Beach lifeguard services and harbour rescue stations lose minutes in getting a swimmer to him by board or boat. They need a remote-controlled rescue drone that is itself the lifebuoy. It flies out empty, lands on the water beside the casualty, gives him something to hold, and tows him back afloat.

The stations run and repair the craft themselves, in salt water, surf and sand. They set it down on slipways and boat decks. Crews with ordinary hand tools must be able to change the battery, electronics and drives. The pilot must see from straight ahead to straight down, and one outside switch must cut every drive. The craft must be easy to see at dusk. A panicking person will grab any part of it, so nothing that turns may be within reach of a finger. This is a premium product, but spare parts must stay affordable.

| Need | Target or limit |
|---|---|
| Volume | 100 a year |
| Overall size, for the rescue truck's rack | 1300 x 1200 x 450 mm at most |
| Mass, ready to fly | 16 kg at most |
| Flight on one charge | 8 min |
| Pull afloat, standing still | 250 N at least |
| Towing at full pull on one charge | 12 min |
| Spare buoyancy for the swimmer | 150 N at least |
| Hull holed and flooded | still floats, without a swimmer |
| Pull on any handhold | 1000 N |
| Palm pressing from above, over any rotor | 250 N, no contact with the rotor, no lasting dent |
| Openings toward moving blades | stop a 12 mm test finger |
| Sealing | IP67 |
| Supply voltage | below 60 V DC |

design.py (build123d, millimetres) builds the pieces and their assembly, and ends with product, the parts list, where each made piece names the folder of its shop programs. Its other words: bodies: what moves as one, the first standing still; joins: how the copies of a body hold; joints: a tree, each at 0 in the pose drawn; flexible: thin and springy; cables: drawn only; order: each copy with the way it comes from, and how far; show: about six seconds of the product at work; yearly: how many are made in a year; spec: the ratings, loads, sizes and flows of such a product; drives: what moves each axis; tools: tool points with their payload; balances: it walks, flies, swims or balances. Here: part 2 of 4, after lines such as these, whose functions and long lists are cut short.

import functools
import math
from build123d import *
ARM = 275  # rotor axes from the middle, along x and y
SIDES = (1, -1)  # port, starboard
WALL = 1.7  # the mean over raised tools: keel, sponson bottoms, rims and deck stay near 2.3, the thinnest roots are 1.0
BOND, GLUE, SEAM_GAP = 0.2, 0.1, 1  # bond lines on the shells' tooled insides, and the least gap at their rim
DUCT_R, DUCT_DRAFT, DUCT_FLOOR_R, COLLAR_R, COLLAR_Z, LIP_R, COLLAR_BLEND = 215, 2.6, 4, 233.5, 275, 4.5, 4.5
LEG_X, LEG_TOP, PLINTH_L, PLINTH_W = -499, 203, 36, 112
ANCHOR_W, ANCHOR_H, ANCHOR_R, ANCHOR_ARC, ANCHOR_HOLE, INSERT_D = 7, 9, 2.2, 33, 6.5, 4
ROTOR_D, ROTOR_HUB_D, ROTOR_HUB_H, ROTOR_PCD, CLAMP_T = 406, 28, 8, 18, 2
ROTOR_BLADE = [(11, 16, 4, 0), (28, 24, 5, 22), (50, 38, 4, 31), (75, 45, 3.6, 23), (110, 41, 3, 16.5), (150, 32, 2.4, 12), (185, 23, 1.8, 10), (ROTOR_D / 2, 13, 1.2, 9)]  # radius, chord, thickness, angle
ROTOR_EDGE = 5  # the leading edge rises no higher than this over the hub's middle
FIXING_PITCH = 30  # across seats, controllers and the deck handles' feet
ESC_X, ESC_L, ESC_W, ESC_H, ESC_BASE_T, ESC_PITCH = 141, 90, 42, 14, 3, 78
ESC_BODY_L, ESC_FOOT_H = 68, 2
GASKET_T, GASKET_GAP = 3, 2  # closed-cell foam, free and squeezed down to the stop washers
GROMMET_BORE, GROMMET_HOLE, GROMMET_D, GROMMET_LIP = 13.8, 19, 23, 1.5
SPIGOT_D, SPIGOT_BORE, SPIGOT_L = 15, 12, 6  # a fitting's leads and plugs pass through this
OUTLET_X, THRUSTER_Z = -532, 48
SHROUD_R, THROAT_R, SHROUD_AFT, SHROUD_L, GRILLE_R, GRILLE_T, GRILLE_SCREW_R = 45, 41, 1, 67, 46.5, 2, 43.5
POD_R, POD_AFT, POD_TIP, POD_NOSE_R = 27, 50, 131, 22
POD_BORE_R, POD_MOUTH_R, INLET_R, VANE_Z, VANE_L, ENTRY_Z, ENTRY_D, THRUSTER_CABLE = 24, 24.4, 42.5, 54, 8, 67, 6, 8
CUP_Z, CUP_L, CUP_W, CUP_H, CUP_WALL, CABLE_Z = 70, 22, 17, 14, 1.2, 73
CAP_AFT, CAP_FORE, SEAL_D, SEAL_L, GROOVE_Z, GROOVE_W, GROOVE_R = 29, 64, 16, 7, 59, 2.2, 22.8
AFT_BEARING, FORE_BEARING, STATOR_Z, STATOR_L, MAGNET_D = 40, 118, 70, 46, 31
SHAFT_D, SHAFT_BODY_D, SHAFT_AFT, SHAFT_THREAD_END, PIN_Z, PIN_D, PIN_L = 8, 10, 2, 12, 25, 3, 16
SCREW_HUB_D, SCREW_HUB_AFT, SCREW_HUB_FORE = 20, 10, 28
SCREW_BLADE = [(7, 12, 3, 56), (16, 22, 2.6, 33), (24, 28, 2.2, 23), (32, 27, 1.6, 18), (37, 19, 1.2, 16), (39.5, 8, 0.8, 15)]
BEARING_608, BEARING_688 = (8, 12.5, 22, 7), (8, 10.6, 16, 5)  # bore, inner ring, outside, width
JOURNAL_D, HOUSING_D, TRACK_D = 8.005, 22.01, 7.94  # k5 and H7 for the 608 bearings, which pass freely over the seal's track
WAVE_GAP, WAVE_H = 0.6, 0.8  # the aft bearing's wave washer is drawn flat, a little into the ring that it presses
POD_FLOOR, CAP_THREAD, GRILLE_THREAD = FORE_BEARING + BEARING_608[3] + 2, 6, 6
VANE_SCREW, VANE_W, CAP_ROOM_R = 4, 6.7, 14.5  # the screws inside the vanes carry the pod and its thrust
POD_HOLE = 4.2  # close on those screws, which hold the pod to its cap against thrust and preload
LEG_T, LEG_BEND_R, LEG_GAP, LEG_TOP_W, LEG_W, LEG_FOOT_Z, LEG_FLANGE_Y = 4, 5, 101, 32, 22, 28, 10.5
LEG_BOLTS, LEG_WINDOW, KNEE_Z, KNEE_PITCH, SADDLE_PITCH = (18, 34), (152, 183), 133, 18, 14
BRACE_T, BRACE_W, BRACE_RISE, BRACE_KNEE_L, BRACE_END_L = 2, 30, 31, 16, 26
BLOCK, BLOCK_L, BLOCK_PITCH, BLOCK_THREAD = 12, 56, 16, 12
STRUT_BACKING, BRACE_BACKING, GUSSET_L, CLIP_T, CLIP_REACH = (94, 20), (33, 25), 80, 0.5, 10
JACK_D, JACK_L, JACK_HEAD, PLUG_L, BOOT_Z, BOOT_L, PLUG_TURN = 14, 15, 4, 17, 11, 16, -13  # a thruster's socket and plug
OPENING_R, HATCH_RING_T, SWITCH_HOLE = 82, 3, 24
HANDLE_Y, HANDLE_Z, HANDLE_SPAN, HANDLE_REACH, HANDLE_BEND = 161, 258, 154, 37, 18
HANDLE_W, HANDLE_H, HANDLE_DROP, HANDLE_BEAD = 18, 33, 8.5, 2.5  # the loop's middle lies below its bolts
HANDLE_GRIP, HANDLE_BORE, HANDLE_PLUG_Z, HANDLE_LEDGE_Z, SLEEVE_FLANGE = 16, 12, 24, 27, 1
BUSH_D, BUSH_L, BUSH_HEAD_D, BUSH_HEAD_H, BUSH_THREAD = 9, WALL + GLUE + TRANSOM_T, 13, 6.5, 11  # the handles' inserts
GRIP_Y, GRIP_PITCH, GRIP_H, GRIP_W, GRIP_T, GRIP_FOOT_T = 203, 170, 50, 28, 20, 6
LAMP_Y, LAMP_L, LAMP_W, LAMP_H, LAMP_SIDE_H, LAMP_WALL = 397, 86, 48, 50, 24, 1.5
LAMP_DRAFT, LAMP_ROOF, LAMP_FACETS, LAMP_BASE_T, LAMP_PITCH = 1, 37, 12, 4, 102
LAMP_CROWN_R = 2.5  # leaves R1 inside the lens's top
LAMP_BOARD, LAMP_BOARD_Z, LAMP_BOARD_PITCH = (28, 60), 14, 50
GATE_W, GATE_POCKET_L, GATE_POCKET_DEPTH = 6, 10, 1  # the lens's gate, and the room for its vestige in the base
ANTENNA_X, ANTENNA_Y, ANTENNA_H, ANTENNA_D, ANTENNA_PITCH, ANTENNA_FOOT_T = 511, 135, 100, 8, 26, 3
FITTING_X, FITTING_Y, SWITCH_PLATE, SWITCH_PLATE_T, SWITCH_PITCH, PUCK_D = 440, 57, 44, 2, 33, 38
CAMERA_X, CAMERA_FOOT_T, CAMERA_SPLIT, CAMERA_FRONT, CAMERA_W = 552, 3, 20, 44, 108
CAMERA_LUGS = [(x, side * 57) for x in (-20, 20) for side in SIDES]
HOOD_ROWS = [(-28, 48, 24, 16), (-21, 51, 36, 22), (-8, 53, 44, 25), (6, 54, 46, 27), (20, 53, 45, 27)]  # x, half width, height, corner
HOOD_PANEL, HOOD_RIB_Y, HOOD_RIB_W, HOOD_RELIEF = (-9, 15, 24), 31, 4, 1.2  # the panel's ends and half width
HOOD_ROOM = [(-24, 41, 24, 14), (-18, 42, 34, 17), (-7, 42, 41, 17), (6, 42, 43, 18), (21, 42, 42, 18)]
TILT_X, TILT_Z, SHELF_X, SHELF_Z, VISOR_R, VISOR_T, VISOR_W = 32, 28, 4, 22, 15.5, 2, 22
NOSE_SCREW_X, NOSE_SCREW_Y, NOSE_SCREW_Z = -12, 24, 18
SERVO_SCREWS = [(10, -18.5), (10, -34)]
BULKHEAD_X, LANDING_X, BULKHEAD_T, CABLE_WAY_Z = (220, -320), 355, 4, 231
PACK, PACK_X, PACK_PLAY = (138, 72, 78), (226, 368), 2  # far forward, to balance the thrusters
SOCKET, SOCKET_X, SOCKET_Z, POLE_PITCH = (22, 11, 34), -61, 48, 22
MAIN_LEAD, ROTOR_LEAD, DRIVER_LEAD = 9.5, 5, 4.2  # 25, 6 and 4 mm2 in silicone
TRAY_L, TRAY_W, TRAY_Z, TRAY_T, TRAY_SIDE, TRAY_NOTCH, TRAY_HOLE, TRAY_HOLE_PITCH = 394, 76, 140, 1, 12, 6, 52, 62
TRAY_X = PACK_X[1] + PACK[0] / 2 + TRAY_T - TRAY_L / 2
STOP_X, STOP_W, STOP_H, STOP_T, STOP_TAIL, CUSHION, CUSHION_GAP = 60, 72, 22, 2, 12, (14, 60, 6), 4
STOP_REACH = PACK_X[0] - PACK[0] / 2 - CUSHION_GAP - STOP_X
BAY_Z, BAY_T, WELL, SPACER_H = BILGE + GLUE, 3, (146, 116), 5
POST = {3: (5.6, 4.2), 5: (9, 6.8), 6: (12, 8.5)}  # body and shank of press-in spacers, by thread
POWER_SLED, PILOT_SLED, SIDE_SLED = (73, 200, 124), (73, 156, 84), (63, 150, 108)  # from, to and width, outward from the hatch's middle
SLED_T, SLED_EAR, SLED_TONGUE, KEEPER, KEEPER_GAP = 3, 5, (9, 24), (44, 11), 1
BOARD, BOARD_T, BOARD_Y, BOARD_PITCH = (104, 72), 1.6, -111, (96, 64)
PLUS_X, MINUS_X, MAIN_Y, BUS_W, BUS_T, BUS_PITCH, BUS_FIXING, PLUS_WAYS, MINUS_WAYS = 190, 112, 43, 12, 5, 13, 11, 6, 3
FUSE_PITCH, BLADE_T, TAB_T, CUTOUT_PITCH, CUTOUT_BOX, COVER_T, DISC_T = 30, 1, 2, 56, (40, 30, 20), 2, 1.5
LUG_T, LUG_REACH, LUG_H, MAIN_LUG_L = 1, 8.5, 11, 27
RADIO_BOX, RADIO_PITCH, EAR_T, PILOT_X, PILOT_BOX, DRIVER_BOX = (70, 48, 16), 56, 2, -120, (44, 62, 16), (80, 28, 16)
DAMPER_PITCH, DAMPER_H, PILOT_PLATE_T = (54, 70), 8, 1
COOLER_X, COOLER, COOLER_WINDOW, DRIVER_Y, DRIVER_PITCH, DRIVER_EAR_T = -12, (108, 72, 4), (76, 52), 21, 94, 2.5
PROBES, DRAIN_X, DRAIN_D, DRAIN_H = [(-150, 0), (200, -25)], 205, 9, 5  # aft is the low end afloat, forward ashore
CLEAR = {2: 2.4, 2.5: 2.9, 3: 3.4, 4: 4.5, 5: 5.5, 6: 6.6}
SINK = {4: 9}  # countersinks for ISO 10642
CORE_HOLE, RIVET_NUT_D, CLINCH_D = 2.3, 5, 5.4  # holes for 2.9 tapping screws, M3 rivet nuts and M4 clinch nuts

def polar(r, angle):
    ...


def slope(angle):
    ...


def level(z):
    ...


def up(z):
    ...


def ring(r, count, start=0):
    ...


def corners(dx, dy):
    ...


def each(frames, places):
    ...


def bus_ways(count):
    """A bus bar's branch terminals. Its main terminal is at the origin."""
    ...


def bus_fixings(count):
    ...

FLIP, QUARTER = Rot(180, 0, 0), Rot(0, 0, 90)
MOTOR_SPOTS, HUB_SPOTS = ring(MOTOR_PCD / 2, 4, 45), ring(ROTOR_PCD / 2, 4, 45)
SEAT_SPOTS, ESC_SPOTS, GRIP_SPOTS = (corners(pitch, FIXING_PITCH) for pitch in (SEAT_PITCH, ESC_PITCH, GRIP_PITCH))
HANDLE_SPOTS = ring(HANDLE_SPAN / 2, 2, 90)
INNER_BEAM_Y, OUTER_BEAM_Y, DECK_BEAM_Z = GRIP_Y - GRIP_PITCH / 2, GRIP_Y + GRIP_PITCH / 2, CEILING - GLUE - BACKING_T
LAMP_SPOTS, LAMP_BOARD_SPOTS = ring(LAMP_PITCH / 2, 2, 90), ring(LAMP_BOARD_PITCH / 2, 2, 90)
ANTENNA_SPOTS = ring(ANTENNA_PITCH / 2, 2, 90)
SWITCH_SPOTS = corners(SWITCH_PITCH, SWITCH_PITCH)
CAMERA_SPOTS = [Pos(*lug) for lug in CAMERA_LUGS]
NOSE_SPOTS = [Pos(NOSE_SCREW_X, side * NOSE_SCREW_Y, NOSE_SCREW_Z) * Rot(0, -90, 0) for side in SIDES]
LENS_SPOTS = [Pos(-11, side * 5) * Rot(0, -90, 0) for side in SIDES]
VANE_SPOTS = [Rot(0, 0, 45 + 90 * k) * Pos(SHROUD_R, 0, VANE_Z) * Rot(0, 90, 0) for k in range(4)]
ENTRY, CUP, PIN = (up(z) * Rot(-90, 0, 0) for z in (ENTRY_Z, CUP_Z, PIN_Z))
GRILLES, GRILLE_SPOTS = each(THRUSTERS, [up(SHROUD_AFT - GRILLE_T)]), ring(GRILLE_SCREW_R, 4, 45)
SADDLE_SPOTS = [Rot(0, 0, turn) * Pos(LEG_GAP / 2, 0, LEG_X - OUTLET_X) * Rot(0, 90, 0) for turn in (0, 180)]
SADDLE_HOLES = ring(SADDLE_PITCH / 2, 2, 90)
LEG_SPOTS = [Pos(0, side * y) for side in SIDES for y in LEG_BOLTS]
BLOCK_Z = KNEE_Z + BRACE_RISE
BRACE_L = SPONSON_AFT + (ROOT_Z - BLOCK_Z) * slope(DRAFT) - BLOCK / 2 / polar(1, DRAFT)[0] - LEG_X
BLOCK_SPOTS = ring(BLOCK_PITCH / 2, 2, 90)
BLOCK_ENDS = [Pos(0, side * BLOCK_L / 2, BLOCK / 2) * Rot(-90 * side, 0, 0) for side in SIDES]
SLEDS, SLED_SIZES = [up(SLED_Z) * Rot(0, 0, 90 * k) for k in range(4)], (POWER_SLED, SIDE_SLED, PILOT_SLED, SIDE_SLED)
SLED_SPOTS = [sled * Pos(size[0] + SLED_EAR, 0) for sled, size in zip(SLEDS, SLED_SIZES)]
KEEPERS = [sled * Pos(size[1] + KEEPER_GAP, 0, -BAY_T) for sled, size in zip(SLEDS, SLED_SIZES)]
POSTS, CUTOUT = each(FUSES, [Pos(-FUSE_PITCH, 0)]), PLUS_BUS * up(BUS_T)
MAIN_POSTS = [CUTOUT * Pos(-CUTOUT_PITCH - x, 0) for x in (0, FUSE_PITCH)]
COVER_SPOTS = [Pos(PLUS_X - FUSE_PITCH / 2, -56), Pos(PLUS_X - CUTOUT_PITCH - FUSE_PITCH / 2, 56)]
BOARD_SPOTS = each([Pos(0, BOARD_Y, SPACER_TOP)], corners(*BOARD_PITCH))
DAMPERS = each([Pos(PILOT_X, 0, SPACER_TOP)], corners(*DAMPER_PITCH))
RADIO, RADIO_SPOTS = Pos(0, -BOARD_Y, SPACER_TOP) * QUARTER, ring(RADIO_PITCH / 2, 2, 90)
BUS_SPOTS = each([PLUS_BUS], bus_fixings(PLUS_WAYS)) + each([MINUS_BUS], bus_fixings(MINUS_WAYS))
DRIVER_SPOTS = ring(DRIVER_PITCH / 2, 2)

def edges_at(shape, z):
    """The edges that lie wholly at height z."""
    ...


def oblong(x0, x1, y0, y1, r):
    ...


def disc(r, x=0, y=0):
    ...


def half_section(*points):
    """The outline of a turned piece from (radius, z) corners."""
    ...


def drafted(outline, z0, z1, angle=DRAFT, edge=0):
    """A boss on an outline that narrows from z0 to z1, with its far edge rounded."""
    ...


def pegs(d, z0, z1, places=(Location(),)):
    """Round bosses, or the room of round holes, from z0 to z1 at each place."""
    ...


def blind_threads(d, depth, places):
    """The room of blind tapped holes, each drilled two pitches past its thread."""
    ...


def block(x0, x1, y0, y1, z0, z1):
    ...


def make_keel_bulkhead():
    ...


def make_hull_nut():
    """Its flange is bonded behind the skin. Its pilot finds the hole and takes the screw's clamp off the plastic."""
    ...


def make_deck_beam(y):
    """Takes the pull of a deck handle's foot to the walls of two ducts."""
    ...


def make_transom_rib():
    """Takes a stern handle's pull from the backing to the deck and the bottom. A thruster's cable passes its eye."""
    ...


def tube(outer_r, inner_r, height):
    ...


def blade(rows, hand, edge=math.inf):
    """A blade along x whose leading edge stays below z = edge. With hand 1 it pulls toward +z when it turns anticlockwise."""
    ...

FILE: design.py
def make_rotor(hand):
    with BuildPart() as rotor:
        extrude(disc(ROTOR_HUB_D / 2), ROTOR_HUB_H)
        add([up(ROTOR_HUB_H / 2) * Rot(0, 0, turn) * blade(ROTOR_BLADE, hand, ROTOR_EDGE) for turn in (0, 180)])
        add(pegs(8.1, 0, ROTOR_HUB_H) + pegs(3.2, 0, ROTOR_HUB_H, HUB_SPOTS), mode=Mode.SUBTRACT)
    return rotor.part


def make_rotor_clamp():
    with BuildPart() as clamp:
        with BuildSketch():
            Circle(ROTOR_HUB_D / 2 - 0.5)
            Circle(4, mode=Mode.SUBTRACT)
            with Locations(HUB_SPOTS):
                Circle(CLEAR[3] / 2, mode=Mode.SUBTRACT)
        extrude(amount=CLAMP_T)
    return clamp.part


def make_rotor_controller():
    """A potted, finned speed controller whose supply and signal leads leave downward."""
    foot = tube(4.5, CLEAR[4] / 2, ESC_FOOT_H)
    with BuildPart() as controller:
        with BuildSketch():
            RectangleRounded(ESC_L, ESC_W, 4)
            with Locations(ESC_SPOTS):
                Circle(CLEAR[4] / 2, mode=Mode.SUBTRACT)
        extrude(amount=ESC_BASE_T)
        add([block(-ESC_BODY_L / 2, ESC_BODY_L / 2, -ESC_W / 2, ESC_W / 2, 0, ESC_H), *pegs(SPIGOT_D, -ESC_FOOT_H - SPIGOT_L, 0)])
        with Locations(each([up(-ESC_FOOT_H)], ESC_SPOTS)):
            add(foot)
        with Locations(up(ESC_H)), GridLocations(0, 5, 1, 7):
            Box(ESC_L, 2.5, 6, mode=Mode.SUBTRACT)
    return controller.part


# ---------------------------------------------------------------- thrusters

def pod_bore():
    seat_r, width = HOUSING_D / 2, BEARING_608[3]
    mouth = [(POD_MOUTH_R + 0.5, POD_AFT), (POD_MOUTH_R, POD_AFT + 1), (POD_MOUTH_R, VANE_Z + 3), (POD_BORE_R, VANE_Z + 4.5)]  # the O-ring passes the cross holes untouched
    return [*mouth, (POD_BORE_R, STATOR_Z + STATOR_L), (POD_BORE_R - 3, STATOR_Z + STATOR_L), (POD_BORE_R - 3, FORE_BEARING),
            (seat_r + 0.5, FORE_BEARING), (seat_r, FORE_BEARING + 0.5), (seat_r, FORE_BEARING + width), (9, FORE_BEARING + width)]


def make_pod():
    with BuildPart() as pod:
        with BuildSketch(Plane.XZ) as section:
            Polygon((0, POD_TIP), (0, POD_FLOOR), (9, POD_FLOOR), *reversed(pod_bore()), (POD_R, POD_AFT), (POD_R, POD_TIP), align=None)
            fillet(section.vertices().group_by(Axis.Y)[-1].sort_by(Axis.X)[-1], POD_NOSE_R)
        revolve(axis=Axis.Z)
        add(pegs(POD_HOLE, POD_BORE_R - SHROUD_R - 1, 0, VANE_SPOTS), mode=Mode.SUBTRACT)
        add(pegs(ENTRY_D, 0, POD_R + 1, [ENTRY]), mode=Mode.SUBTRACT)  # for the cable's three cores
    return pod.part


def cup_body(inset):
    """The cup's outer form (inset 0) or the room in it (inset CUP_WALL), saddled on the pod."""
    with BuildPart(mode=Mode.PRIVATE) as body:
        with BuildSketch():
            SlotOverall(CUP_L - 2 * inset, CUP_W - 2 * inset, rotation=90)
        extrude(amount=POD_R + CUP_H)
        add(pegs(2 * (POD_R + GLUE), -CUP_L, CUP_L, [Rot(90, 0, 0)]), mode=Mode.SUBTRACT)
    return body.part


def make_potting_cup():
    with BuildPart() as cup:
        add(cup_body(0))
        add(cup_body(CUP_WALL), mode=Mode.SUBTRACT)
    return cup.part


def make_potting():
    """It seals on the primed pod round the entry and between the cores, and grips the last 11 mm of the cable's jacket."""
    with BuildPart() as resin:
        add([cup_body(CUP_WALL + GLUE), *pegs(ENTRY_D - 2 * GLUE, POD_BORE_R, POD_R + 1, [Pos(0, CUP_Z - ENTRY_Z)])])
        add(pegs(THRUSTER_CABLE, POD_R + 3, POD_R + CUP_H, [Pos(0, CUP_Z - CABLE_Z)]), mode=Mode.SUBTRACT)
    return resin.part


def cap_cone():
    return [(SCREW_HUB_D / 2 + 0.5, CAP_AFT), (POD_R, POD_AFT - 2), (POD_R, POD_AFT)]


def cap_spigot():
    r, root = POD_BORE_R - 0.05, POD_MOUTH_R - 0.03
    return [(r - 0.5, CAP_FORE), (r, CAP_FORE - 1), (r, VANE_Z + 3.5), (root, VANE_Z + 2.5), (root, POD_AFT), (POD_R, POD_AFT)]


def cap_bore():
    seat_r, floor, top = HOUSING_D / 2, AFT_BEARING - WAVE_GAP, AFT_BEARING + BEARING_608[3]
    return [(CAP_ROOM_R, CAP_FORE), (CAP_ROOM_R, top + 1), (seat_r + 0.5, top + 1), (seat_r, top + 0.5), (seat_r, floor), (SEAL_D / 2 + 0.4, floor),
            (SEAL_D / 2, floor - 0.8), (SEAL_D / 2, CAP_AFT + 2), (5, CAP_AFT + 2)]


def make_pod_cap():
    """The tail cone, which carries the aft bearing and the shaft seal."""
    with BuildPart() as cap:
        revolve(half_section((5, CAP_AFT), *cap_cone(), *reversed(cap_spigot()[:-1]), *cap_bore()), Axis.Z)
        revolve(half_section((GROOVE_R, GROOVE_Z), (POD_R, GROOVE_Z), (POD_R, GROOVE_Z + GROOVE_W), (GROOVE_R, GROOVE_Z + GROOVE_W)), Axis.Z, mode=Mode.SUBTRACT)
        add(blind_threads(VANE_SCREW, CAP_THREAD, each(VANE_SPOTS, [up(POD_MOUTH_R - SHROUD_R)])), mode=Mode.SUBTRACT)
    return cap.part


def shaft_aft():
    r, track, shoulder = JOURNAL_D / 2, TRACK_D / 2, AFT_BEARING + BEARING_608[3]
    return [(2.3, SHAFT_AFT), (3, SHAFT_AFT + 0.7), (3, SHAFT_THREAD_END + 2), (track - 0.4, SHAFT_THREAD_END + 2), (track, SHAFT_THREAD_END + 3),
            (track, AFT_BEARING - WAVE_GAP), (r, AFT_BEARING), (r, shoulder), (SHAFT_BODY_D / 2, shoulder)]


def shaft_fore():
    r, end = JOURNAL_D / 2, FORE_BEARING + BEARING_608[3]
    return [(r - 0.5, end), (r, end - 0.5), (r, FORE_BEARING), (SHAFT_BODY_D / 2, FORE_BEARING)]


def make_thruster_shaft():
    with BuildPart() as shaft:
        revolve(half_section((0, SHAFT_AFT), *shaft_aft(), *reversed(shaft_fore()), (0, shaft_fore()[0][1])), Axis.Z)
        add(pegs(PIN_D, -SHAFT_D, SHAFT_D, [PIN]), mode=Mode.SUBTRACT)
    return shaft.part


def make_thruster_stator():
    with BuildPart() as stator:
        with BuildSketch():
            Circle(POD_BORE_R - 0.03)
            Circle(MAGNET_D / 2 + 0.5, mode=Mode.SUBTRACT)
            with PolarLocations(MAGNET_D / 2, 12, 15):
                Rectangle(11, 1.5, mode=Mode.SUBTRACT)
        extrude(amount=STATOR_L)
    return stator.part


def make_thruster_magnet():
    return tube(MAGNET_D / 2, SHAFT_BODY_D / 2 + 0.02, STATOR_L - 2)


def make_shaft_seal():
    r = TRACK_D / 2
    with BuildPart() as seal:
        revolve(half_section((r - 0.1, 0), (SEAL_D / 2, 0), (SEAL_D / 2, SEAL_L), (r - 0.1, SEAL_L), (r - 0.1, SEAL_L - 1), (r + 1.5, SEAL_L / 2), (r - 0.1, 1)), Axis.Z)
    return seal.part


def make_o_ring():
    with BuildPart() as cord:
        Torus((45 + 1.5) / 2, 1.5 / 2)
    return cord.part


def make_propeller(hand):
    with BuildPart() as propeller:
        add(pegs(SCREW_HUB_D, SCREW_HUB_AFT, SCREW_HUB_FORE))
        add([up((SCREW_HUB_AFT + SCREW_HUB_FORE) / 2) * Rot(0, 0, turn) * blade(SCREW_BLADE, hand) for turn in (60, 180, 300)])
        add(pegs(CLEAR[6], SCREW_HUB_AFT, SCREW_HUB_FORE) + pegs(SHAFT_D, SHAFT_THREAD_END + 0.5, SCREW_HUB_FORE), mode=Mode.SUBTRACT)
        add(block(-PIN_D / 2 - 0.05, PIN_D / 2 + 0.05, -PIN_L / 2 - 0.3, PIN_L / 2 + 0.3, PIN_Z - PIN_D / 2, SCREW_HUB_FORE), mode=Mode.SUBTRACT)
    return propeller.part


def shroud_outside():
    return [(GRILLE_R, SHROUD_AFT), (GRILLE_R, 8), (SHROUD_R, 13), (SHROUD_R, SHROUD_L - 8), (THRUSTER_Z, SHROUD_L - 2), (THRUSTER_Z, SHROUD_L)]


def shroud_inside():
    return [(THRUSTER_Z - 1.5, SHROUD_L), (INLET_R + 1.5, SHROUD_L - 4), (INLET_R, SHROUD_L - 9), (INLET_R, POD_AFT - 3), (THROAT_R, POD_AFT - 11), (THROAT_R, SHROUD_AFT)]


def make_shroud():
    with BuildPart() as shroud:
        revolve(half_section(*shroud_outside(), *shroud_inside()), Axis.Z)
        with Locations(VANE_SPOTS):
            CounterSinkHole(CLEAR[VANE_SCREW] / 2, SINK[VANE_SCREW] / 2, 6, 90)
        add(blind_threads(2.5, GRILLE_THREAD, each(GRILLE_SPOTS, [up(SHROUD_AFT) * FLIP])), mode=Mode.SUBTRACT)
        add(pegs(4, -12, 0, each(SADDLE_SPOTS, SADDLE_HOLES)), mode=Mode.SUBTRACT)
    return shroud.part


def make_vane_ring():
    """Four vanes hold the pod in the middle of the shroud; the hoop between them keeps fingers out of the inlet."""
    hoop_r = (POD_R + INLET_R) / 2
    with BuildPart() as vanes:
        add(up(VANE_Z - VANE_L / 2) * tube(hoop_r + 0.7, hoop_r - 0.7, VANE_L))
        for k in range(4):
            with BuildSketch(Plane(Rot(0, 0, 45 + 90 * k) * Pos(POD_R - 1, 0, VANE_Z) * Rot(0, 90, 0))):
                SlotOverall(VANE_L - 0.4, VANE_W)
            extrude(amount=INLET_R - POD_R + 1)
        add(pegs(2 * INLET_R - 0.2, 0, SHROUD_L), mode=Mode.INTERSECT)
        add(pegs(2 * POD_R + 0.3, 0, SHROUD_L) + pegs(CLEAR[VANE_SCREW], -20, 0, VANE_SPOTS), mode=Mode.SUBTRACT)
    return vanes.part


def make_grille():
    with BuildPart() as grille:
        with BuildSketch():
            Circle(GRILLE_R)
            for k in range(5):
                Circle(THROAT_R - 7 * k, mode=Mode.SUBTRACT)
                Circle(THROAT_R - 7 * k - 5.8)
            with PolarLocations(THROAT_R / 2 + 2, 4, 45):
                Rectangle(THROAT_R - 2, 2)
            with Locations(GRILLE_SPOTS):
                Circle(CLEAR[2.5] / 2, mode=Mode.SUBTRACT)
        extrude(amount=GRILLE_T)
    return grille.part


def make_saddle():
    """An insulating seat between the round shroud and a flat side plate."""
    with BuildPart() as saddle:
        with BuildSketch():
            RectangleRounded(LEG_W - 2, SADDLE_PITCH + 12, 3)
            with Locations(SADDLE_HOLES):
                Circle(CLEAR[4] / 2, mode=Mode.SUBTRACT)
        extrude(amount=-10)
        add(pegs(2 * SHROUD_R, -LEG_W, LEG_W, [up(-LEG_GAP / 2) * Rot(0, 90, 0)]), mode=Mode.SUBTRACT)
    return saddle.part


# ---------------------------------------------------------------- struts

def bent_edge(middle, t, inner_r=None):
    """The edge of a sheet of thickness t, bent along a middle line; the inner radius is t unless given."""
    points, inner_r = [Vector(*p) for p in middle], inner_r or t
    ways = [(b - a).normalized() for a, b in zip(points, points[1:])]
    rows = {side: [] for side in SIDES}
    for point, a, b in zip(points, ways[:1] + ways, ways + ways[-1:]):
        out = Vector(0, 0, 1).cross(a + b) * (t / 2 / (1 + a.dot(b)))
        for side in SIDES:
            turn = side * a.cross(b).Z
            rows[side].append((point + out * side, 0 if abs(turn) < 1e-6 else inner_r if turn > 0 else inner_r + t))
    outline = rows[-1] + rows[1][::-1]
    with BuildSketch(mode=Mode.PRIVATE) as edge:
        Polygon(*[p for p, _ in outline], align=None)
        for point, radius in outline:
            if radius:
                fillet(edge.vertices().sort_by_distance(point)[0], radius)
    return edge.sketch


def rounded_polygon(points, r):
    with BuildSketch(mode=Mode.PRIVATE) as outline:
        Polygon(*points, align=None)
        fillet(outline.vertices(), r)
    return outline.sketch


def side_plate_outline(top):
    waist, (low, high), rail = KNEE_Z - 20, LEG_WINDOW, 7  # the window keeps clear of the bend and leaves rails for a side knock
    half = lambda z: (LEG_W + (LEG_TOP_W - LEG_W) * (z - waist) / (high - waist)) / 2
    fore = [(LEG_W / 2, LEG_FOOT_Z), (LEG_W / 2, waist), (LEG_TOP_W / 2, high), (LEG_TOP_W / 2, top)]
    with BuildSketch(mode=Mode.PRIVATE) as outline:
        add(rounded_polygon(fore + [(-x, z) for x, z in reversed(fore)], 3))
        add(rounded_polygon([(half(low) - rail, low), (half(high) - rail, high), (rail - half(high), high), (rail - half(low), low)], 2), mode=Mode.SUBTRACT)
        with Locations([(0, z + side * pitch / 2) for z, pitch in ((KNEE_Z, KNEE_PITCH), (THRUSTER_Z, SADDLE_PITCH)) for side in SIDES]):
            Circle(CLEAR[4] / 2, mode=Mode.SUBTRACT)
    return outline.sketch


def make_side_plate():
    y, z = (LEG_GAP + LEG_T) / 2, LEG_TOP - LEG_T / 2
    with BuildPart() as plate:
        extrude(Plane.YZ * bent_edge([(y, LEG_FOOT_Z - 1), (y, z), (LEG_FLANGE_Y, z)], LEG_T, LEG_BEND_R), LEG_TOP_W, both=True)
        extrude(Plane.XZ * side_plate_outline(LEG_TOP + 10), LEG_GAP, both=True, mode=Mode.INTERSECT)
        fillet(plate.edges().filter_by(Axis.Z).group_by(Axis.Y)[0], 3)
        add(pegs(CLEAR[5], z - LEG_T, LEG_TOP, LEG_SPOTS[:2]), mode=Mode.SUBTRACT)
    return plate.part


def brace_line():
    """The brace's middle line in plan, from the knee to the sponson's tail."""
    knee, tail = (LEG_GAP - BRACE_T) / 2, (BLOCK_L + BRACE_T) / 2
    return [(-LEG_W / 2, knee), (BRACE_KNEE_L, knee), (BRACE_L + 7 - BRACE_END_L, tail), (BRACE_L + 7, tail)]


def brace_outline(along=lambda x: x):
    """The brace seen from the side; along gives the length in the flat for an x."""
    (start, _), (knee, _), (bend, _), (end, _) = brace_line()
    edge = lambda x, side, rail=0: (along(x), KNEE_Z + side * (BRACE_W / 2 - rail) + max(x - knee, 0) / (end - knee) * (BRACE_RISE - 3 * side))
    with BuildSketch(mode=Mode.PRIVATE) as outline:
        add(rounded_polygon([edge(x, -1) for x in (start, knee, end)] + [edge(x, 1) for x in (end, knee, start)], 3))
        add(rounded_polygon([edge(knee + 18, -1, 4), edge(bend - 9, -1, 4), edge(bend - 9, 1, 4), edge(knee + 18, 1, 4)], 2), mode=Mode.SUBTRACT)
        with Locations([(0, KNEE_Z + side * KNEE_PITCH / 2) for side in SIDES]):
            Circle(CLEAR[4] / 2, mode=Mode.SUBTRACT)
        with Locations((along(BRACE_L), BLOCK_Z)):
            Circle(CLEAR[5] / 2, mode=Mode.SUBTRACT)
    return outline.sketch


def make_brace(side):
    with BuildPart() as brace:
        extrude(bent_edge([(x, side * y) for x, y in brace_line()], BRACE_T), LEG_TOP, dir=(0, 0, 1))
        extrude(Plane.XZ * brace_outline(), LEG_GAP, both=True, mode=Mode.INTERSECT)
    return brace.part

def make_brace_block():
    with BuildPart() as bar:
        add(block(-BLOCK / 2, BLOCK / 2, -BLOCK_L / 2, BLOCK_L / 2, 0, BLOCK))
        add(pegs(CLEAR[4], 0, BLOCK, BLOCK_SPOTS) + blind_threads(5, BLOCK_THREAD, BLOCK_ENDS), mode=Mode.SUBTRACT)
    return bar.part


def make_thruster_socket():  # M14 x 1.5 at both ends, with a face seal under its hexagon
    with BuildPart() as socket:
        with BuildSketch():
            RegularPolygon(9, 6, major_radius=False)
        extrude(amount=JACK_HEAD)
        add(pegs(JACK_D, -JACK_L, JACK_HEAD + PLUG_L / 2))
    return socket.part


def make_thruster_plug():
    with BuildPart() as plug:
        add(pegs(JACK_D + 4, 0, PLUG_L) + pegs(THRUSTER_CABLE + 2, 0, BOOT_L, [up(BOOT_Z) * Rot(-90, 0, 0)]))
        add(pegs(JACK_D, 0, PLUG_L / 2 + 1), mode=Mode.SUBTRACT)
    return plug.part


def make_cable_clip():
    r = THRUSTER_CABLE / 2 + CLIP_T
    loop = [Pos(-CLIP_REACH, 0, r) * Rot(90, 0, 0)]
    with BuildPart() as clip:
        add([block(-CLIP_REACH, 4.5, -4.5, 4.5, 0, CLIP_T), *pegs(2 * r, -4.5, 4.5, loop)])
        add(pegs(THRUSTER_CABLE, -4.5, 4.5, loop) + pegs(4.3, 0, CLIP_T), mode=Mode.SUBTRACT)
    return clip.part


# ---------------------------------------------------------------- deck fittings

def spigot_room():
    """What a fitting's spigot needs free: its bore, and a recess round it for the grommet's lip."""
    return [*pegs(SPIGOT_BORE, -SPIGOT_L, SPIGOT_L), tube(GROMMET_D / 2 + 1, SPIGOT_D / 2, GROMMET_LIP + 0.3)]


@functools.cache
def handle_loop():
    """A deep loop with a bead round its middle and flared feet."""
    half = HANDLE_SPAN / 2
    with BuildPart(mode=Mode.PRIVATE) as handle:
        with BuildLine() as path:
            FilletPolyline((0, -half, 0), (0, -half, HANDLE_REACH), (0, half, HANDLE_REACH), (0, half, 0), radius=HANDLE_BEND)
        with BuildSketch():
            with Locations((-HANDLE_DROP, -half)):
                SlotOverall(HANDLE_H, HANDLE_W)
                SlotOverall(HANDLE_W + 2 * HANDLE_BEAD, 4, rotation=90)
        sweep(path=path.line)
        for side in SIDES:
            for z, flare in ((0, 6), (7, -1)):
                with BuildSketch(level(z)):
                    with Locations((-HANDLE_DROP, side * half)):
                        SlotOverall(HANDLE_H + flare, HANDLE_W + flare)
            loft()
    return handle.part


def plug_head(side, play):
    """A counterbore's mouth is open toward the loop's corner, down to a ledge on which its plug stops."""
    with BuildPart(mode=Mode.PRIVATE) as head:
        with BuildSketch(level(HANDLE_LEDGE_Z + play)):
            SlotCenterPoint(polar(HANDLE_BORE / 2, side * 45), (0, 0), HANDLE_BORE - 2 * play)
        extrude(amount=HANDLE_REACH)
    return head.part


def make_stern_handle():
    with BuildPart() as handle:
        add(handle_loop())
        with BuildSketch(Plane.YZ):  # pockets in the underside
            with Locations((0, HANDLE_REACH)), GridLocations(30, 0, 4, 1):
                SlotOverall(27.5, HANDLE_W - 6)
        extrude(amount=-HANDLE_H, mode=Mode.SUBTRACT)
        add(pegs(BUSH_D + 0.3, 0, HANDLE_GRIP, HANDLE_SPOTS) + pegs(HANDLE_BORE, HANDLE_GRIP - SLEEVE_FLANGE, 2 * HANDLE_REACH, HANDLE_SPOTS), mode=Mode.SUBTRACT)
        add([spot * plug_head(side, 0) for spot, side in zip(HANDLE_SPOTS, SIDES)], mode=Mode.SUBTRACT)
    return handle.part


def make_handle_sleeve():
    """Stands on the hull's insert and takes the bolt's preload off the nylon."""
    with BuildPart() as sleeve:
        add(pegs(BUSH_D, 0, HANDLE_GRIP) + pegs(HANDLE_BORE - 0.3, HANDLE_GRIP - SLEEVE_FLANGE, HANDLE_GRIP))
        add(pegs(6.3, 0, HANDLE_GRIP), mode=Mode.SUBTRACT)
    return sleeve.part


def make_handle_plug(side):
    """Closes a bolt's counterbore flush with the loop."""
    with BuildPart() as plug:
        add([*pegs(HANDLE_BORE - 2 * GLUE, HANDLE_PLUG_Z, HANDLE_REACH), plug_head(side, GLUE)])
        add(Pos(0, -side * HANDLE_SPAN / 2) * handle_loop(), mode=Mode.INTERSECT)
    return plug.part


def make_deck_handle():
    half = GRIP_PITCH / 2
    with BuildPart() as handle:
        with BuildSketch(Plane.XZ):
            with BuildLine():
                outer = ThreePointArc((-half - 2, -10), (0, GRIP_H), (half + 2, -10))
                inner = ThreePointArc((16 - half, -10), (0, GRIP_H - GRIP_T), (half - 16, -10))
                Line(outer @ 0, inner @ 0)
                Line(outer @ 1, inner @ 1)
            make_face()
        extrude(amount=GRIP_W / 2, both=True)
        fillet(handle.edges().filter_by(GeomType.CIRCLE), 5.5)
        split(bisect_by=level(1))
        with BuildSketch():
            with Locations(ring(half - 8, 2)):
                RectangleRounded(36, FIXING_PITCH + 14, 7)
        extrude(amount=GRIP_FOOT_T)
        add(pegs(CLEAR[4], 0, GRIP_FOOT_T, GRIP_SPOTS), mode=Mode.SUBTRACT)
    return handle.part


def lamp_outline():
    """A slot with a pointed ear at each end."""
    r, y, ear = LAMP_W / 2 + 3, (LAMP_L - LAMP_W) / 2, 6
    angle = math.degrees(math.asin((r - ear) / (LAMP_PITCH / 2 - y)))
    (x0, y0), (x1, y1) = polar(r, angle), polar(ear, angle)
    with BuildSketch(mode=Mode.PRIVATE) as outline:
        with BuildLine():
            for i in SIDES:
                Line((i * r, -y), (i * r, y))
                ThreePointArc((x1, i * (LAMP_PITCH / 2 + y1)), (0, i * (LAMP_PITCH / 2 + ear)), (-x1, i * (LAMP_PITCH / 2 + y1)))
                for j in SIDES:
                    RadiusArc((i * r, j * y), (i * x0, j * (y + y0)), -i * j * r)
                    Line((i * x0, j * (y + y0)), (i * x1, j * (LAMP_PITCH / 2 + y1)))
        make_face()
    return outline.sketch


def make_lamp_base():
    with BuildPart() as base:
        extrude(lamp_outline(), LAMP_BASE_T, dir=(0, 0, 1))
        with BuildSketch(level(LAMP_BASE_T)), Locations(ring((LAMP_W - LAMP_WALL) / 2, 2)):  # the gate clears either way round, and adhesive fills both pockets
            SlotOverall(GATE_POCKET_L, LAMP_WALL + 2 * BOND, rotation=90)
        extrude(amount=-GATE_POCKET_DEPTH, mode=Mode.SUBTRACT)
        with BuildSketch(level(LAMP_BASE_T)):  # the lens is bonded over this lip
            gap = 2 * (LAMP_WALL + BOND)
            SlotOverall(LAMP_L - gap, LAMP_W - gap, rotation=90)
            SlotOverall(LAMP_L - gap - 3, LAMP_W - gap - 3, rotation=90, mode=Mode.SUBTRACT)
        extrude(amount=4)
        chamfer(base.faces().sort_by(Axis.Z)[-1].outer_wire().edges(), 0.5)
        add(pegs(7, LAMP_BASE_T, LAMP_BOARD_Z, LAMP_BOARD_SPOTS) + pegs(SPIGOT_D, -SPIGOT_L, 0))
        add(pegs(CORE_HOLE, LAMP_BASE_T, LAMP_BOARD_Z, LAMP_BOARD_SPOTS) + pegs(CLEAR[3], 0, LAMP_BASE_T, LAMP_SPOTS) + spigot_room(), mode=Mode.SUBTRACT)
    return base.part


def lens_body(inset):
    """The lens's outer form (inset 0) or the room in it (inset LAMP_WALL): a round-ended wall under a faceted roof."""
    r, y = LAMP_W / 2 - LAMP_SIDE_H * slope(LAMP_DRAFT) - inset / polar(1, LAMP_ROOF)[0] + LAMP_SIDE_H * slope(LAMP_ROOF), (LAMP_L - LAMP_W) / 2
    eaves = [polar(r / polar(1, 180 / LAMP_FACETS)[0], 360 * (k + 0.5) / LAMP_FACETS) for k in range(LAMP_FACETS)]
    with BuildSketch(mode=Mode.PRIVATE) as wall:
        SlotOverall(LAMP_L - 2 * inset, LAMP_W - 2 * inset, rotation=90)
    with BuildSketch(mode=Mode.PRIVATE) as roof:
        Polygon(*[(u, v + math.copysign(y, v)) for u, v in eaves], align=None)
    with BuildPart(mode=Mode.PRIVATE) as body:
        add(drafted(wall.sketch, 0, LAMP_H - inset, LAMP_DRAFT))
        add(drafted(roof.sketch, 0, LAMP_H - inset, LAMP_ROOF), mode=Mode.INTERSECT)
        fillet(edges_at(body, LAMP_H - inset), LAMP_CROWN_R - inset)
    return body.part


def make_lamp_lens():
    with BuildPart() as lens:
        add(lens_body(0))
        add(lens_body(LAMP_WALL), mode=Mode.SUBTRACT)
    return lens.part


def make_lamp_board():
    with BuildPart() as board:
        with BuildSketch():
            RectangleRounded(*LAMP_BOARD, 3)
            with Locations(LAMP_BOARD_SPOTS):
                Circle(1.6, mode=Mode.SUBTRACT)
        extrude(amount=BOARD_T)
    return board.part


def make_antenna():
    with BuildPart() as antenna:
        with BuildSketch():
            RectangleRounded(19, ANTENNA_PITCH + 10, 5)
            with Locations(ANTENNA_SPOTS):
                Circle(CLEAR[3] / 2, mode=Mode.SUBTRACT)
        extrude(amount=ANTENNA_FOOT_T)
        add(pegs(ANTENNA_D, 0, ANTENNA_H) + pegs(ANTENNA_D + 2, 0, 9) + pegs(6.3, -9, 0))  # the stub is an SMA jack
        fillet(edges_at(antenna, ANTENNA_H), 2.5)
    return antenna.part


def make_switch_plate():
    with BuildPart() as plate:
        with BuildSketch():
            RectangleRounded(SWITCH_PLATE, SWITCH_PLATE, 4)
        extrude(amount=SWITCH_PLATE_T)
        add(pegs(CLEAR[3], 0, SWITCH_PLATE_T, SWITCH_SPOTS) + pegs(12.2, 0, SWITCH_PLATE_T), mode=Mode.SUBTRACT)
    return plate.part


def make_switch_gasket():
    return tube(SWITCH_HOLE / 2 + 7, SWITCH_HOLE / 2, GASKET_T)


def make_main_switch():
    with BuildPart() as switch:
        revolve(half_section((0, -16), (5, -16), (5, -10), (6, -10), (6, 0), (9, 0), (9, 9), (7, 11), (0, 11)), Axis.Z)
        add(pegs(6, 0, 20, [up(8) * Rot(0, 22, 0)]))
        fillet(switch.faces().sort_by(Axis.Z)[-1].edges(), 2)
    return switch.part


def stud_cap(d, height):
    """A sealed cap on an M12 x 1.5 stud."""
    with BuildPart() as cap:
        add(pegs(d, 0, height) + pegs(12, -10, 0))
        fillet(edges_at(cap, height), 2)
    return cap.part


def make_satellite_receiver():
    return stud_cap(PUCK_D, 10)


def make_charge_socket():  # with its cap on
    return stud_cap(18, 12)


def make_vent():
    return stud_cap(16, 4)


# ---------------------------------------------------------------- camera

def hood(rows):
    sections = [Plane.YZ.offset(x) * oblong(-half, half, -height, height, corner).wire() for x, half, height, corner in rows]
    return Solid.make_loft(sections)


def camera_foot():
    with BuildSketch(mode=Mode.PRIVATE) as foot:
        RectangleRounded(60, CAMERA_W - 14, 6)
        with Locations([(x, 0) for x, y in CAMERA_LUGS if y > 0]):
            SlotCenterToCenter(2 * CAMERA_LUGS[0][1], 13, rotation=90)
    return foot.sketch


def make_camera_housing():
    sill, (aft, fore, half) = SHELF_Z - 8, HOOD_PANEL
    with BuildPart() as housing:
        with BuildSketch(level(SHELF_Z)):  # a raised panel between two ribs
            add(oblong(aft, fore, -half, half, 3))
            with Locations(ring(HOOD_RIB_Y, 2, 90)):
                Rectangle(CAMERA_W, HOOD_RIB_W)
        extrude(amount=CAMERA_W)
        add(up(HOOD_RELIEF) * hood(HOOD_ROWS), mode=Mode.INTERSECT)
        add(hood(HOOD_ROWS))
        split(bisect_by=level(CAMERA_FOOT_T))
        add([block(-12, 30, y, y + 30, 0, sill - 2) for y in (38, -68)], mode=Mode.SUBTRACT)  # the shoulders overhang the foot
        extrude(camera_foot(), CAMERA_FOOT_T)
        add(hood(HOOD_ROOM).split(level(sill)), mode=Mode.SUBTRACT)
        add(block(-23, CAMERA_SPLIT - 2, -35, 35, CAMERA_FOOT_T, sill + 1), mode=Mode.SUBTRACT)
        add(pegs(9, -3, 14, NOSE_SPOTS) + pegs(7, NOSE_SCREW_X - SHELF_X, 0, NOSE_SPOTS) + pegs(GROMMET_D + 6, 0, CAMERA_FOOT_T + 1) + pegs(SPIGOT_D, -SPIGOT_L, 0))
        add(pegs(6.2, 0, 20, NOSE_SPOTS) + pegs(3.2, NOSE_SCREW_X - SHELF_X, 0, NOSE_SPOTS), mode=Mode.SUBTRACT)
        add(pegs(CLEAR[3], 0, CAMERA_FOOT_T, CAMERA_SPOTS) + spigot_room(), mode=Mode.SUBTRACT)
    return housing.part


def make_camera_nose():
    """The front cap with two lobes, the barrel for the visor and two shelves that enter the housing."""
    axle = [Pos(TILT_X, 0, TILT_Z) * Rot(90, 0, 0)]
    with BuildPart() as nose:
        with BuildSketch(Plane.YZ.offset(CAMERA_SPLIT)):
            with Locations((0, TILT_Z)):
                SlotOverall(CAMERA_W, 34)
        extrude(amount=CAMERA_FRONT - CAMERA_SPLIT)
        fillet(nose.faces().sort_by(Axis.X)[-1].edges(), 6)
        add(pegs(2 * (VISOR_R + VISOR_T) + 1, -18, 18, axle))
        split(bisect_by=Plane.YZ.offset(CAMERA_SPLIT))
        extrude(Plane.YZ.offset(CAMERA_SPLIT) * oblong(-40.5, 40.5, TILT_Z - 13, TILT_Z + 13, 6), CAMERA_FRONT - CAMERA_SPLIT - 4, mode=Mode.SUBTRACT)
        add(pegs(2 * VISOR_R - 1, -15, 15, axle), mode=Mode.SUBTRACT)
        add(block(TILT_X, 60, -VISOR_W / 2 - GLUE, VISOR_W / 2 + GLUE, 0, 60), mode=Mode.SUBTRACT)
        add([block(SHELF_X, CAMERA_FRONT - 3.5, y, y + 23.5, SHELF_Z - 7.7, SHELF_Z) for y in (15.5, -39)])
        add(pegs(CORE_HOLE, -27, 0, NOSE_SPOTS) + pegs(1.7, SHELF_Z - 6.5, SHELF_Z, [Pos(*p) for p in SERVO_SCREWS]), mode=Mode.SUBTRACT)
    return nose.part


def make_visor():
    with BuildPart() as visor:
        with BuildSketch(Plane.XZ):
            Circle(VISOR_R + VISOR_T)
            Circle(VISOR_R, mode=Mode.SUBTRACT)
        extrude(amount=VISOR_W / 2, both=True)
        split(bisect_by=Plane.YZ)
    return visor.part


def make_servo_case():
    with BuildPart() as case:
        add([block(15, TILT_X + 6, -38, -15.5, SHELF_Z, TILT_Z + 6), block(7, 15, -38, -15.5, SHELF_Z, SHELF_Z + 1.5)])
        add(pegs(CLEAR[2], SHELF_Z, TILT_Z, [Pos(*p) for p in SERVO_SCREWS]) + pegs(5.1, 15, 22.05, [Pos(TILT_X, 0, TILT_Z) * Rot(90, 0, 0)]), mode=Mode.SUBTRACT)
    return case.part


def make_servo_output():
    with BuildPart() as output:
        add(pegs(5, 12, 22, [Rot(90, 0, 0)]))
        add([block(1.8, 3, -15, -12, -3, 3), *pegs(2, 12, 18, [Rot(90, 0, 0)])], mode=Mode.SUBTRACT)
    return output.part


def make_camera_cradle():
    axle = [Rot(90, 0, 0)]
    with BuildPart() as cradle:
        add([block(-11, -9, -14.5, 8, -6, 6), block(-11, 0, -14.5, -8.5, -6, 6), *pegs(12, 8.5, 14.5, axle)])
        add(pegs(5.15, 12, 15, axle)[0] - block(1.9, 3, -15, -12, -3, 3), mode=Mode.SUBTRACT)  # a flat carries the servo's torque
        add(pegs(CLEAR[2], 8, 12, axle) + pegs(4.4, 8, 10.7, axle) + pegs(CLEAR[2], -2, 0, LENS_SPOTS), mode=Mode.SUBTRACT)
    return cradle.part


def make_camera():
    with BuildPart() as camera:
        add([block(-9, 4, -8, 8, -8, 8), *pegs(12, 4, 12, [Rot(0, 90, 0)])])
        add(pegs(2, -7, 0, LENS_SPOTS), mode=Mode.SUBTRACT)
    return camera.part


# ---------------------------------------------------------------- battery and electronics

def tray_holes():
    return [disc(TRAY_HOLE / 2, (k - 1.75) * TRAY_HOLE_PITCH) for k in range(5)] + [disc(CLINCH_D / 2, STOP_X - TRAY_X)]


def make_battery_tray():
    """The packs are set on its open end under the hatch and pushed forward to its upturned end."""
    half_l, half_w, z = (TRAY_L - TRAY_T) / 2, (TRAY_W - TRAY_T) / 2, TRAY_T / 2
    with BuildPart() as tray:
        extrude(Plane.YZ.offset(-TRAY_L / 2) * bent_edge([(-half_w, TRAY_SIDE), (-half_w, z), (half_w, z), (half_w, TRAY_SIDE)], TRAY_T), TRAY_L - TRAY_NOTCH, dir=(1, 0, 0))
        extrude(Plane.XZ * bent_edge([(0, z), (half_l, z), (half_l, TRAY_SIDE)], TRAY_T), TRAY_W / 2 - TRAY_NOTCH, both=True)
        with BuildSketch():
            add(tray_holes())
        extrude(amount=TRAY_T, mode=Mode.SUBTRACT)
    return tray.part


def make_battery():
    with BuildPart() as pack:
        Box(*PACK, align=(Align.CENTER, Align.CENTER, Align.MIN))
        fillet(pack.edges(), 4)
        with Locations((SOCKET_X, PACK[1] / 2, SOCKET_Z)):  # keyed socket, plus on top
            Box(*SOCKET, align=(Align.MIN, Align.MIN, Align.CENTER))
    return pack.part


def stop_holes():
    """One for the thumb screw and one for a finger."""
    return [disc(CLEAR[4] / 2), disc(14, STOP_REACH / 2)]


def make_battery_stop():
    x, z = STOP_REACH - STOP_T / 2, STOP_T / 2
    with BuildPart() as stop:
        extrude(Plane.XZ * bent_edge([(-STOP_TAIL, z), (x, z), (x, STOP_H)], STOP_T), STOP_W / 2, both=True)
        with BuildSketch():
            add(stop_holes())
        extrude(amount=STOP_T, mode=Mode.SUBTRACT)
        fillet(stop.edges().filter_by(Axis.Z).group_by(Axis.X)[0] + stop.edges().filter_by(Axis.X).group_by(Axis.Z)[-1], 3)
    return stop.part


def make_battery_cushion():
    with BuildPart() as cushion:
        with BuildSketch():
            RectangleRounded(*CUSHION[:2], 2)
        extrude(amount=CUSHION[2])
    return cushion.part


def make_bay_floor():
    """Bridges the keel round the battery well. Four sleds slide outward on it from under the hatch."""
    fore, aft, side = (size[1] + SLED_TONGUE[0] + 2 for size in (POWER_SLED, PILOT_SLED, SIDE_SLED))
    with BuildPart() as floor:
        with BuildSketch() as outline:
            add(oblong(-aft, fore, -side, side, 5))
            with GridLocations(2 * ARM, 2 * ARM, 2, 2):
                Circle(DUCT_R + 16, mode=Mode.SUBTRACT)
            fillet(outline.vertices(), 8)
            RectangleRounded(*WELL, 6, mode=Mode.SUBTRACT)
            for k, (start, end, width) in enumerate(SLED_SIZES):
                add(Rot(0, 0, 90 * k) * oblong(start + 16, end - 10, 16 - width / 2, width / 2 - 16, 8), mode=Mode.SUBTRACT)
        extrude(amount=BAY_T)
        add(pegs(INSERT_D, -BAY_T, 0, each([up(-BAY_Z)], SLED_SPOTS)), mode=Mode.SUBTRACT)
        mortices = [block(-GLUE, BULKHEAD_T + GLUE, y0 - GLUE, y1 + GLUE, 0, BAY_T) for y0, y1 in ((SLED_TONGUE[1] / 2, KEEPER[0] / 2), (-KEEPER[0] / 2, -SLED_TONGUE[1] / 2))]
        add(each(each([up(-BAY_Z)], KEEPERS), mortices), mode=Mode.SUBTRACT)
    return floor.part


def make_sled_keeper():
    """A bridge over a sled's tongue."""
    with BuildPart() as keeper:
        with BuildSketch() as outline:
            Rectangle(*KEEPER, align=(Align.CENTER, Align.MIN))
            fillet(outline.vertices().group_by(Axis.Y)[-1], 3)
            Rectangle(SLED_TONGUE[1] + 2 * BOND, 2 * (BAY_T + SLED_T + BOND), mode=Mode.SUBTRACT)
        extrude(amount=BULKHEAD_T)
    return keeper.part


def sled_holes(k):
    """The holes for the k-th sled's spacers and posts, as (places, diameter). The side sleds are alike."""
    on = lambda n, places: [Pos(*tuple((SLEDS[n].inverse() * place).position)[:2]) for place in places]
    return [[(on(0, BUS_SPOTS + COVER_SPOTS), POST[3][1]), (on(0, POSTS), POST[5][1]), (on(0, MAIN_POSTS), POST[6][1])],
            [(on(1, each([RADIO], RADIO_SPOTS)) + on(3, BOARD_SPOTS), POST[3][1])], [(on(2, DAMPERS), POST[3][1])]][k]


def sled(k, window):
    """It passes the hatch with all that it carries. Its tongue goes under a keeper, and one screw under the hatch holds its near end."""
    (start, end, width), (length, tongue_w) = SLED_SIZES[k], SLED_TONGUE
    with BuildPart() as plate:
        with BuildSketch():
            add([oblong(start, end, -width / 2, width / 2, 4), oblong(start, end + length, -tongue_w / 2, tongue_w / 2, 4)])
            add(disc(OPENING_R - 2, (start + end + length) / 2), mode=Mode.INTERSECT)
            add([disc(CLEAR[3] / 2, start + SLED_EAR), oblong(*window, 6)], mode=Mode.SUBTRACT)
        extrude(amount=SLED_T)
        add([hole for places, d in sled_holes(k) for hole in pegs(d, 0, SLED_T, places)], mode=Mode.SUBTRACT)
    return plate.part


def make_power_sled():
    return sled(0, (124, 148, -46, 24))


def make_side_sled():
    return sled(1, (82, 138, -18, 18))


def make_pilot_sled():
    return sled(2, (98, 142, -26, 26))


def make_post(d, height):
    body, shank = POST[d]
    with BuildPart() as post:
        add(pegs(body, -height, 0) + pegs(shank, -height - SLED_T, 0))
        add(pegs(d, -height - SLED_T, 0), mode=Mode.SUBTRACT)
    return post.part


def make_control_board():
    with BuildPart() as board:
        with BuildSketch():
            RectangleRounded(*BOARD, 3)
            with Locations(corners(*BOARD_PITCH)):
                Circle(1.6, mode=Mode.SUBTRACT)
        extrude(amount=BOARD_T)
    return board.part


def make_bus_bar(ways):
    with BuildPart() as bar:
        extrude(oblong(-BUS_W / 2, BUS_W / 2, bus_fixings(ways)[-1].position.Y - 4.5, 7, 4), BUS_T)
        add(pegs(6, 0, BUS_T) + pegs(5, 0, BUS_T, bus_ways(ways)) + pegs(CLEAR[3], 0, BUS_T, bus_fixings(ways)), mode=Mode.SUBTRACT)
    return bar.part


def strap(pitch, thickness, d):
    """The metal of a bolt-down part, with an eye at the origin and one aft of it."""
    with BuildPart(mode=Mode.PRIVATE) as metal:
        extrude(oblong(-pitch - 6, 6, -6, 6, 3), thickness)
        add(pegs(d + 0.4, 0, thickness, [Pos(0, 0), Pos(-pitch, 0)]), mode=Mode.SUBTRACT)
    return metal.part


def make_fuse(d):  # ISO 8820-5 SF30
    with BuildPart() as fuse:
        add([strap(FUSE_PITCH, BLADE_T, d), block(-FUSE_PITCH / 2 - 7.5, 7.5 - FUSE_PITCH / 2, -6, 6, -3, 5)])
    return fuse.part


def make_power_cutout():
    length, width, height = CUTOUT_BOX
    with BuildPart() as cutout:
        add(strap(CUTOUT_PITCH, TAB_T, 6))
        with BuildSketch(level(-SPACER_H - BUS_T)), Locations((-CUTOUT_PITCH / 2, 0)):
            RectangleRounded(length, width, 3)
        extrude(amount=height)
    return cutout.part


def make_cable_lug():
    with BuildPart() as lug:
        with BuildSketch():
            add(oblong(-5, LUG_REACH + 3.5, -5, 5, 3.5))
            Circle(2.65, mode=Mode.SUBTRACT)
        extrude(amount=LUG_T)
        add(pegs(6.4, 0, LUG_H, [Pos(LUG_REACH, 0)]))
    return lug.part


def make_main_lug():
    with BuildPart() as lug:
        with BuildSketch():
            add(oblong(-14, 6.5, -6.5, 6.5, 5))
            Circle(3.2, mode=Mode.SUBTRACT)
        extrude(amount=TAB_T)
        add(pegs(MAIN_LEAD, 10, MAIN_LUG_L, [up(MAIN_LEAD / 2 - 0.5) * Rot(0, -90, 0)]))
    return lug.part


def make_terminal_cover():
    """Lies over every screw of the plus side."""
    fore, posts, main = PLUS_X + BUS_W / 2, PLUS_X - FUSE_PITCH - 4, MAIN_POSTS[1].position.X - 8
    with BuildPart() as cover:
        extrude(rounded_polygon([(posts, -60), (fore - 4, -60), (fore, -50), (fore, 50), (fore - 4, 60), (main, 60), (main, 34), (posts, 34)], 3), COVER_T)
        add(pegs(CLEAR[3], 0, COVER_T, COVER_SPOTS), mode=Mode.SUBTRACT)
    return cover.part


def make_radio():
    length, width, height = RADIO_BOX
    with BuildPart() as radio:
        with BuildSketch():
            SlotCenterToCenter(RADIO_PITCH, 9, rotation=90)
            with Locations(RADIO_SPOTS):
                Circle(1.6, mode=Mode.SUBTRACT)
        extrude(amount=EAR_T)
        extrude(oblong(-length / 2, length / 2, -width / 2, width / 2, 3), height)
    return radio.part


def make_damper():
    with BuildPart() as damper:
        add(pegs(8, 0, DAMPER_H) + pegs(3, -4, 0))
        add(pegs(3, DAMPER_H - 5, DAMPER_H), mode=Mode.SUBTRACT)
    return damper.part


def make_pilot_plate():
    with BuildPart() as plate:
        with BuildSketch():
            RectangleRounded(DAMPER_PITCH[0] + 11, DAMPER_PITCH[1] + 11, 5)
            SlotOverall(44, 22, rotation=90, mode=Mode.SUBTRACT)
            with Locations(corners(*DAMPER_PITCH)):
                Circle(CLEAR[3] / 2, mode=Mode.SUBTRACT)
        extrude(amount=PILOT_PLATE_T)
    return plate.part


def make_flight_controller():
    with BuildPart() as pilot:
        with BuildSketch():
            RectangleRounded(*PILOT_BOX[:2], 5)
        extrude(amount=PILOT_BOX[2])
        with Locations((PILOT_BOX[0] / 2, 0, PILOT_BOX[2] / 2)), GridLocations(0, 5, 1, 10):  # keyed sockets
            Box(3, 4, 8)
    return pilot.part


def make_cooling_plate():
    """Closes a window in the keel's bottom, so that the water cools the thruster drivers."""
    with BuildPart() as plate:
        with BuildSketch():
            RectangleRounded(*COOLER[:2], 8)
            with Locations(corners(DRIVER_PITCH, 2 * DRIVER_Y)):
                Circle(1.5, mode=Mode.SUBTRACT)
        extrude(amount=COOLER[2])
    return plate.part


def make_thruster_driver():
    with BuildPart() as driver:
        with BuildSketch():
            SlotCenterToCenter(DRIVER_PITCH, 10)
            with Locations(DRIVER_SPOTS):
                Circle(CLEAR[3] / 2, mode=Mode.SUBTRACT)
        extrude(amount=DRIVER_EAR_T)
        Box(*DRIVER_BOX, align=(Align.CENTER, Align.CENTER, Align.MIN))
    return driver.part


def make_drain_bush():
    """Bonded on from outside, flush with the keel's floor."""
    with BuildPart() as bush:
        revolve(half_section((3, -WALL), (DRAIN_D / 2, -WALL), (DRAIN_D / 2, GLUE), (11, GLUE), (11, 1), (7, DRAIN_H), (3, DRAIN_H)), Axis.Z)
    return bush.part


def make_leak_probe():
    with BuildPart() as probe:
        extrude(oblong(-10, 10, -5, 5, 2), 5)
    return probe.part


# ---------------------------------------------------------------- standard parts

def make_screw(kind, d, length):
    """Button head (ISO 7380), cap (ISO 4762), countersunk (ISO 10642), hexagon (ISO 4017) or tapping screw."""
    r = d / 2
    head = {"button": [(r, 0), (0.95 * d, 0), (0.95 * d, 0.08 * d), (0.75 * d, 0.35 * d), (0.42 * d, 0.55 * d)], "cap": [(r, 0), (0.75 * d + 0.5, 0), (0.75 * d + 0.5, d)],
            "countersunk": [(r, -0.62 * d), (1.12 * d, 0)], "hexagon": [(r, 0)], "tapping": [(r, 0), (0.95 * d, 0), (0.95 * d, 0.48 * d), (0.62 * d, 0.83 * d)]}[kind]
    tip = [(0.1 * d, -length), (r, 0.8 * d - length)] if kind == "tapping" else [(0.38 * d, -length), (r, 0.12 * d - length)]
    with BuildPart() as screw:
        revolve(half_section((0, -length), *tip, *head, (0, head[-1][1])), Axis.Z)
        with BuildSketch(level(head[-1][1])):
            RegularPolygon(d / 1.2 if kind == "hexagon" else 0.31 * d, 6, major_radius=False)
        extrude(amount=d / 1.5 if kind == "hexagon" else -0.35 * d, mode=Mode.ADD if kind == "hexagon" else Mode.SUBTRACT)
    return screw.part


def make_nut(d, flats, height, collar_top=0):
    with BuildPart() as nut:
        with BuildSketch():
            RegularPolygon(flats / 2, 6, major_radius=False)
        extrude(amount=height)
        if collar_top:
            add(pegs(0.92 * flats, height, collar_top))
        add(pegs(d, 0, height + collar_top), mode=Mode.SUBTRACT)
    return nut.part


def make_rivet_nut():  # closed at its end, so that the hull stays tight
    with BuildPart() as nut:
        add(pegs(RIVET_NUT_D, -11, 0))
        add(pegs(3, -9, 0), mode=Mode.SUBTRACT)
    return nut.part


def make_clinch_nut(shank, body, barrel=0):  # M4; with a barrel it is closed at its end
    with BuildPart() as nut:
        add(pegs(CLINCH_D, -shank, body + barrel) + pegs(7.9, 0, body))
        add(pegs(4, -shank, max(body, body + barrel - 2)), mode=Mode.SUBTRACT)
    return nut.part


def make_thumb_screw():  # DIN 464 M4 x 6
    with BuildPart() as screw:
        revolve(half_section((0, -6), (2, -6), (2, 0), (4, 0), (4, 6), (8, 6), (8, 9.5), (0, 9.5)), Axis.Z)
    return screw.part


def make_grommet():
    """A top hat whose sleeve a fitting's spigot squeezes against the hole."""
    with BuildPart() as grommet:
        add(pegs(GROMMET_D, 0, GROMMET_LIP) + pegs(GROMMET_HOLE, 1 - SPIGOT_L, 0))
        add(pegs(GROMMET_BORE, -SPIGOT_L, GROMMET_LIP), mode=Mode.SUBTRACT)
        fillet(edges_at(grommet, GROMMET_LIP) + edges_at(grommet, 1 - SPIGOT_L), 1)
    return grommet.part


def make_insert(d, length):
    with BuildPart() as insert:
        add(pegs(d + 1, -length, 0))
        add(pegs(d, -length, 0), mode=Mode.SUBTRACT)
    return insert.part


def make_bearing(bore, inner, outside, width):
    """The inner and the outer ring."""
    race = lambda play: [(inner / 2 + play, 0), (inner / 2 + play, width / 2 - 1), (inner / 2 + play + 1, width / 2), (inner / 2 + play, width / 2 + 1), (inner / 2 + play, width)]
    rings = []
    for d, play in ((bore, 0), (outside, 0.05)):
        with BuildPart() as one:
            revolve(half_section((d / 2, 0), *race(play), (d / 2, width)), Axis.Z)
        rings.append(one.part)
    return rings


if __name__ == "__main__":
    button = {size: make_screw("button", *size) for size in ((2.5, 6), (3, 5), (3, 6), (3, 10), (3, 16), (4, 10), (4, 12), (4, 14), (5, 8), (5, 12), (6, 8))}
    sunk = {size: make_screw("countersunk", *size) for size in ((4, 10), (4, 16), (VANE_SCREW, 25))}
    tapping = {size: make_screw("tapping", *size) for size in ((2.2, 6.5), (2.9, 9.5), (2.9, 25))}
    cap_screw = {size: make_screw("cap", *size) for size in ((2, 6), (4, 20), (6, 25))}

    bolt, rivet_nut, hull_nut, insert, short_insert = make_screw("hexagon", 6, 12), make_rivet_nut(), make_hull_nut(), make_insert(3, 6), make_insert(3, BAY_T)
    spacer, cover_post, post, main_post = make_post(3, SPACER_H), make_post(3, CUTOUT_BOX[2]), make_post(5, SPACER_H + BUS_T), make_post(6, SPACER_H + BUS_T)
    nut3, nut4, nut6, nut12 = make_nut(3, 5.5, 2.4, 4), make_nut(4, 7, 3.2, 5), make_nut(6, 10, 5.2, 7), make_nut(12, 18, 6)
    (inner688, outer688), (inner608, outer608) = make_bearing(*BEARING_688), make_bearing(*BEARING_608)
    keel_bulkhead, rib, inner_beam, outer_beam = make_keel_bulkhead(), make_transom_rib(), make_deck_beam(INNER_BEAM_Y), make_deck_beam(OUTER_BEAM_Y)
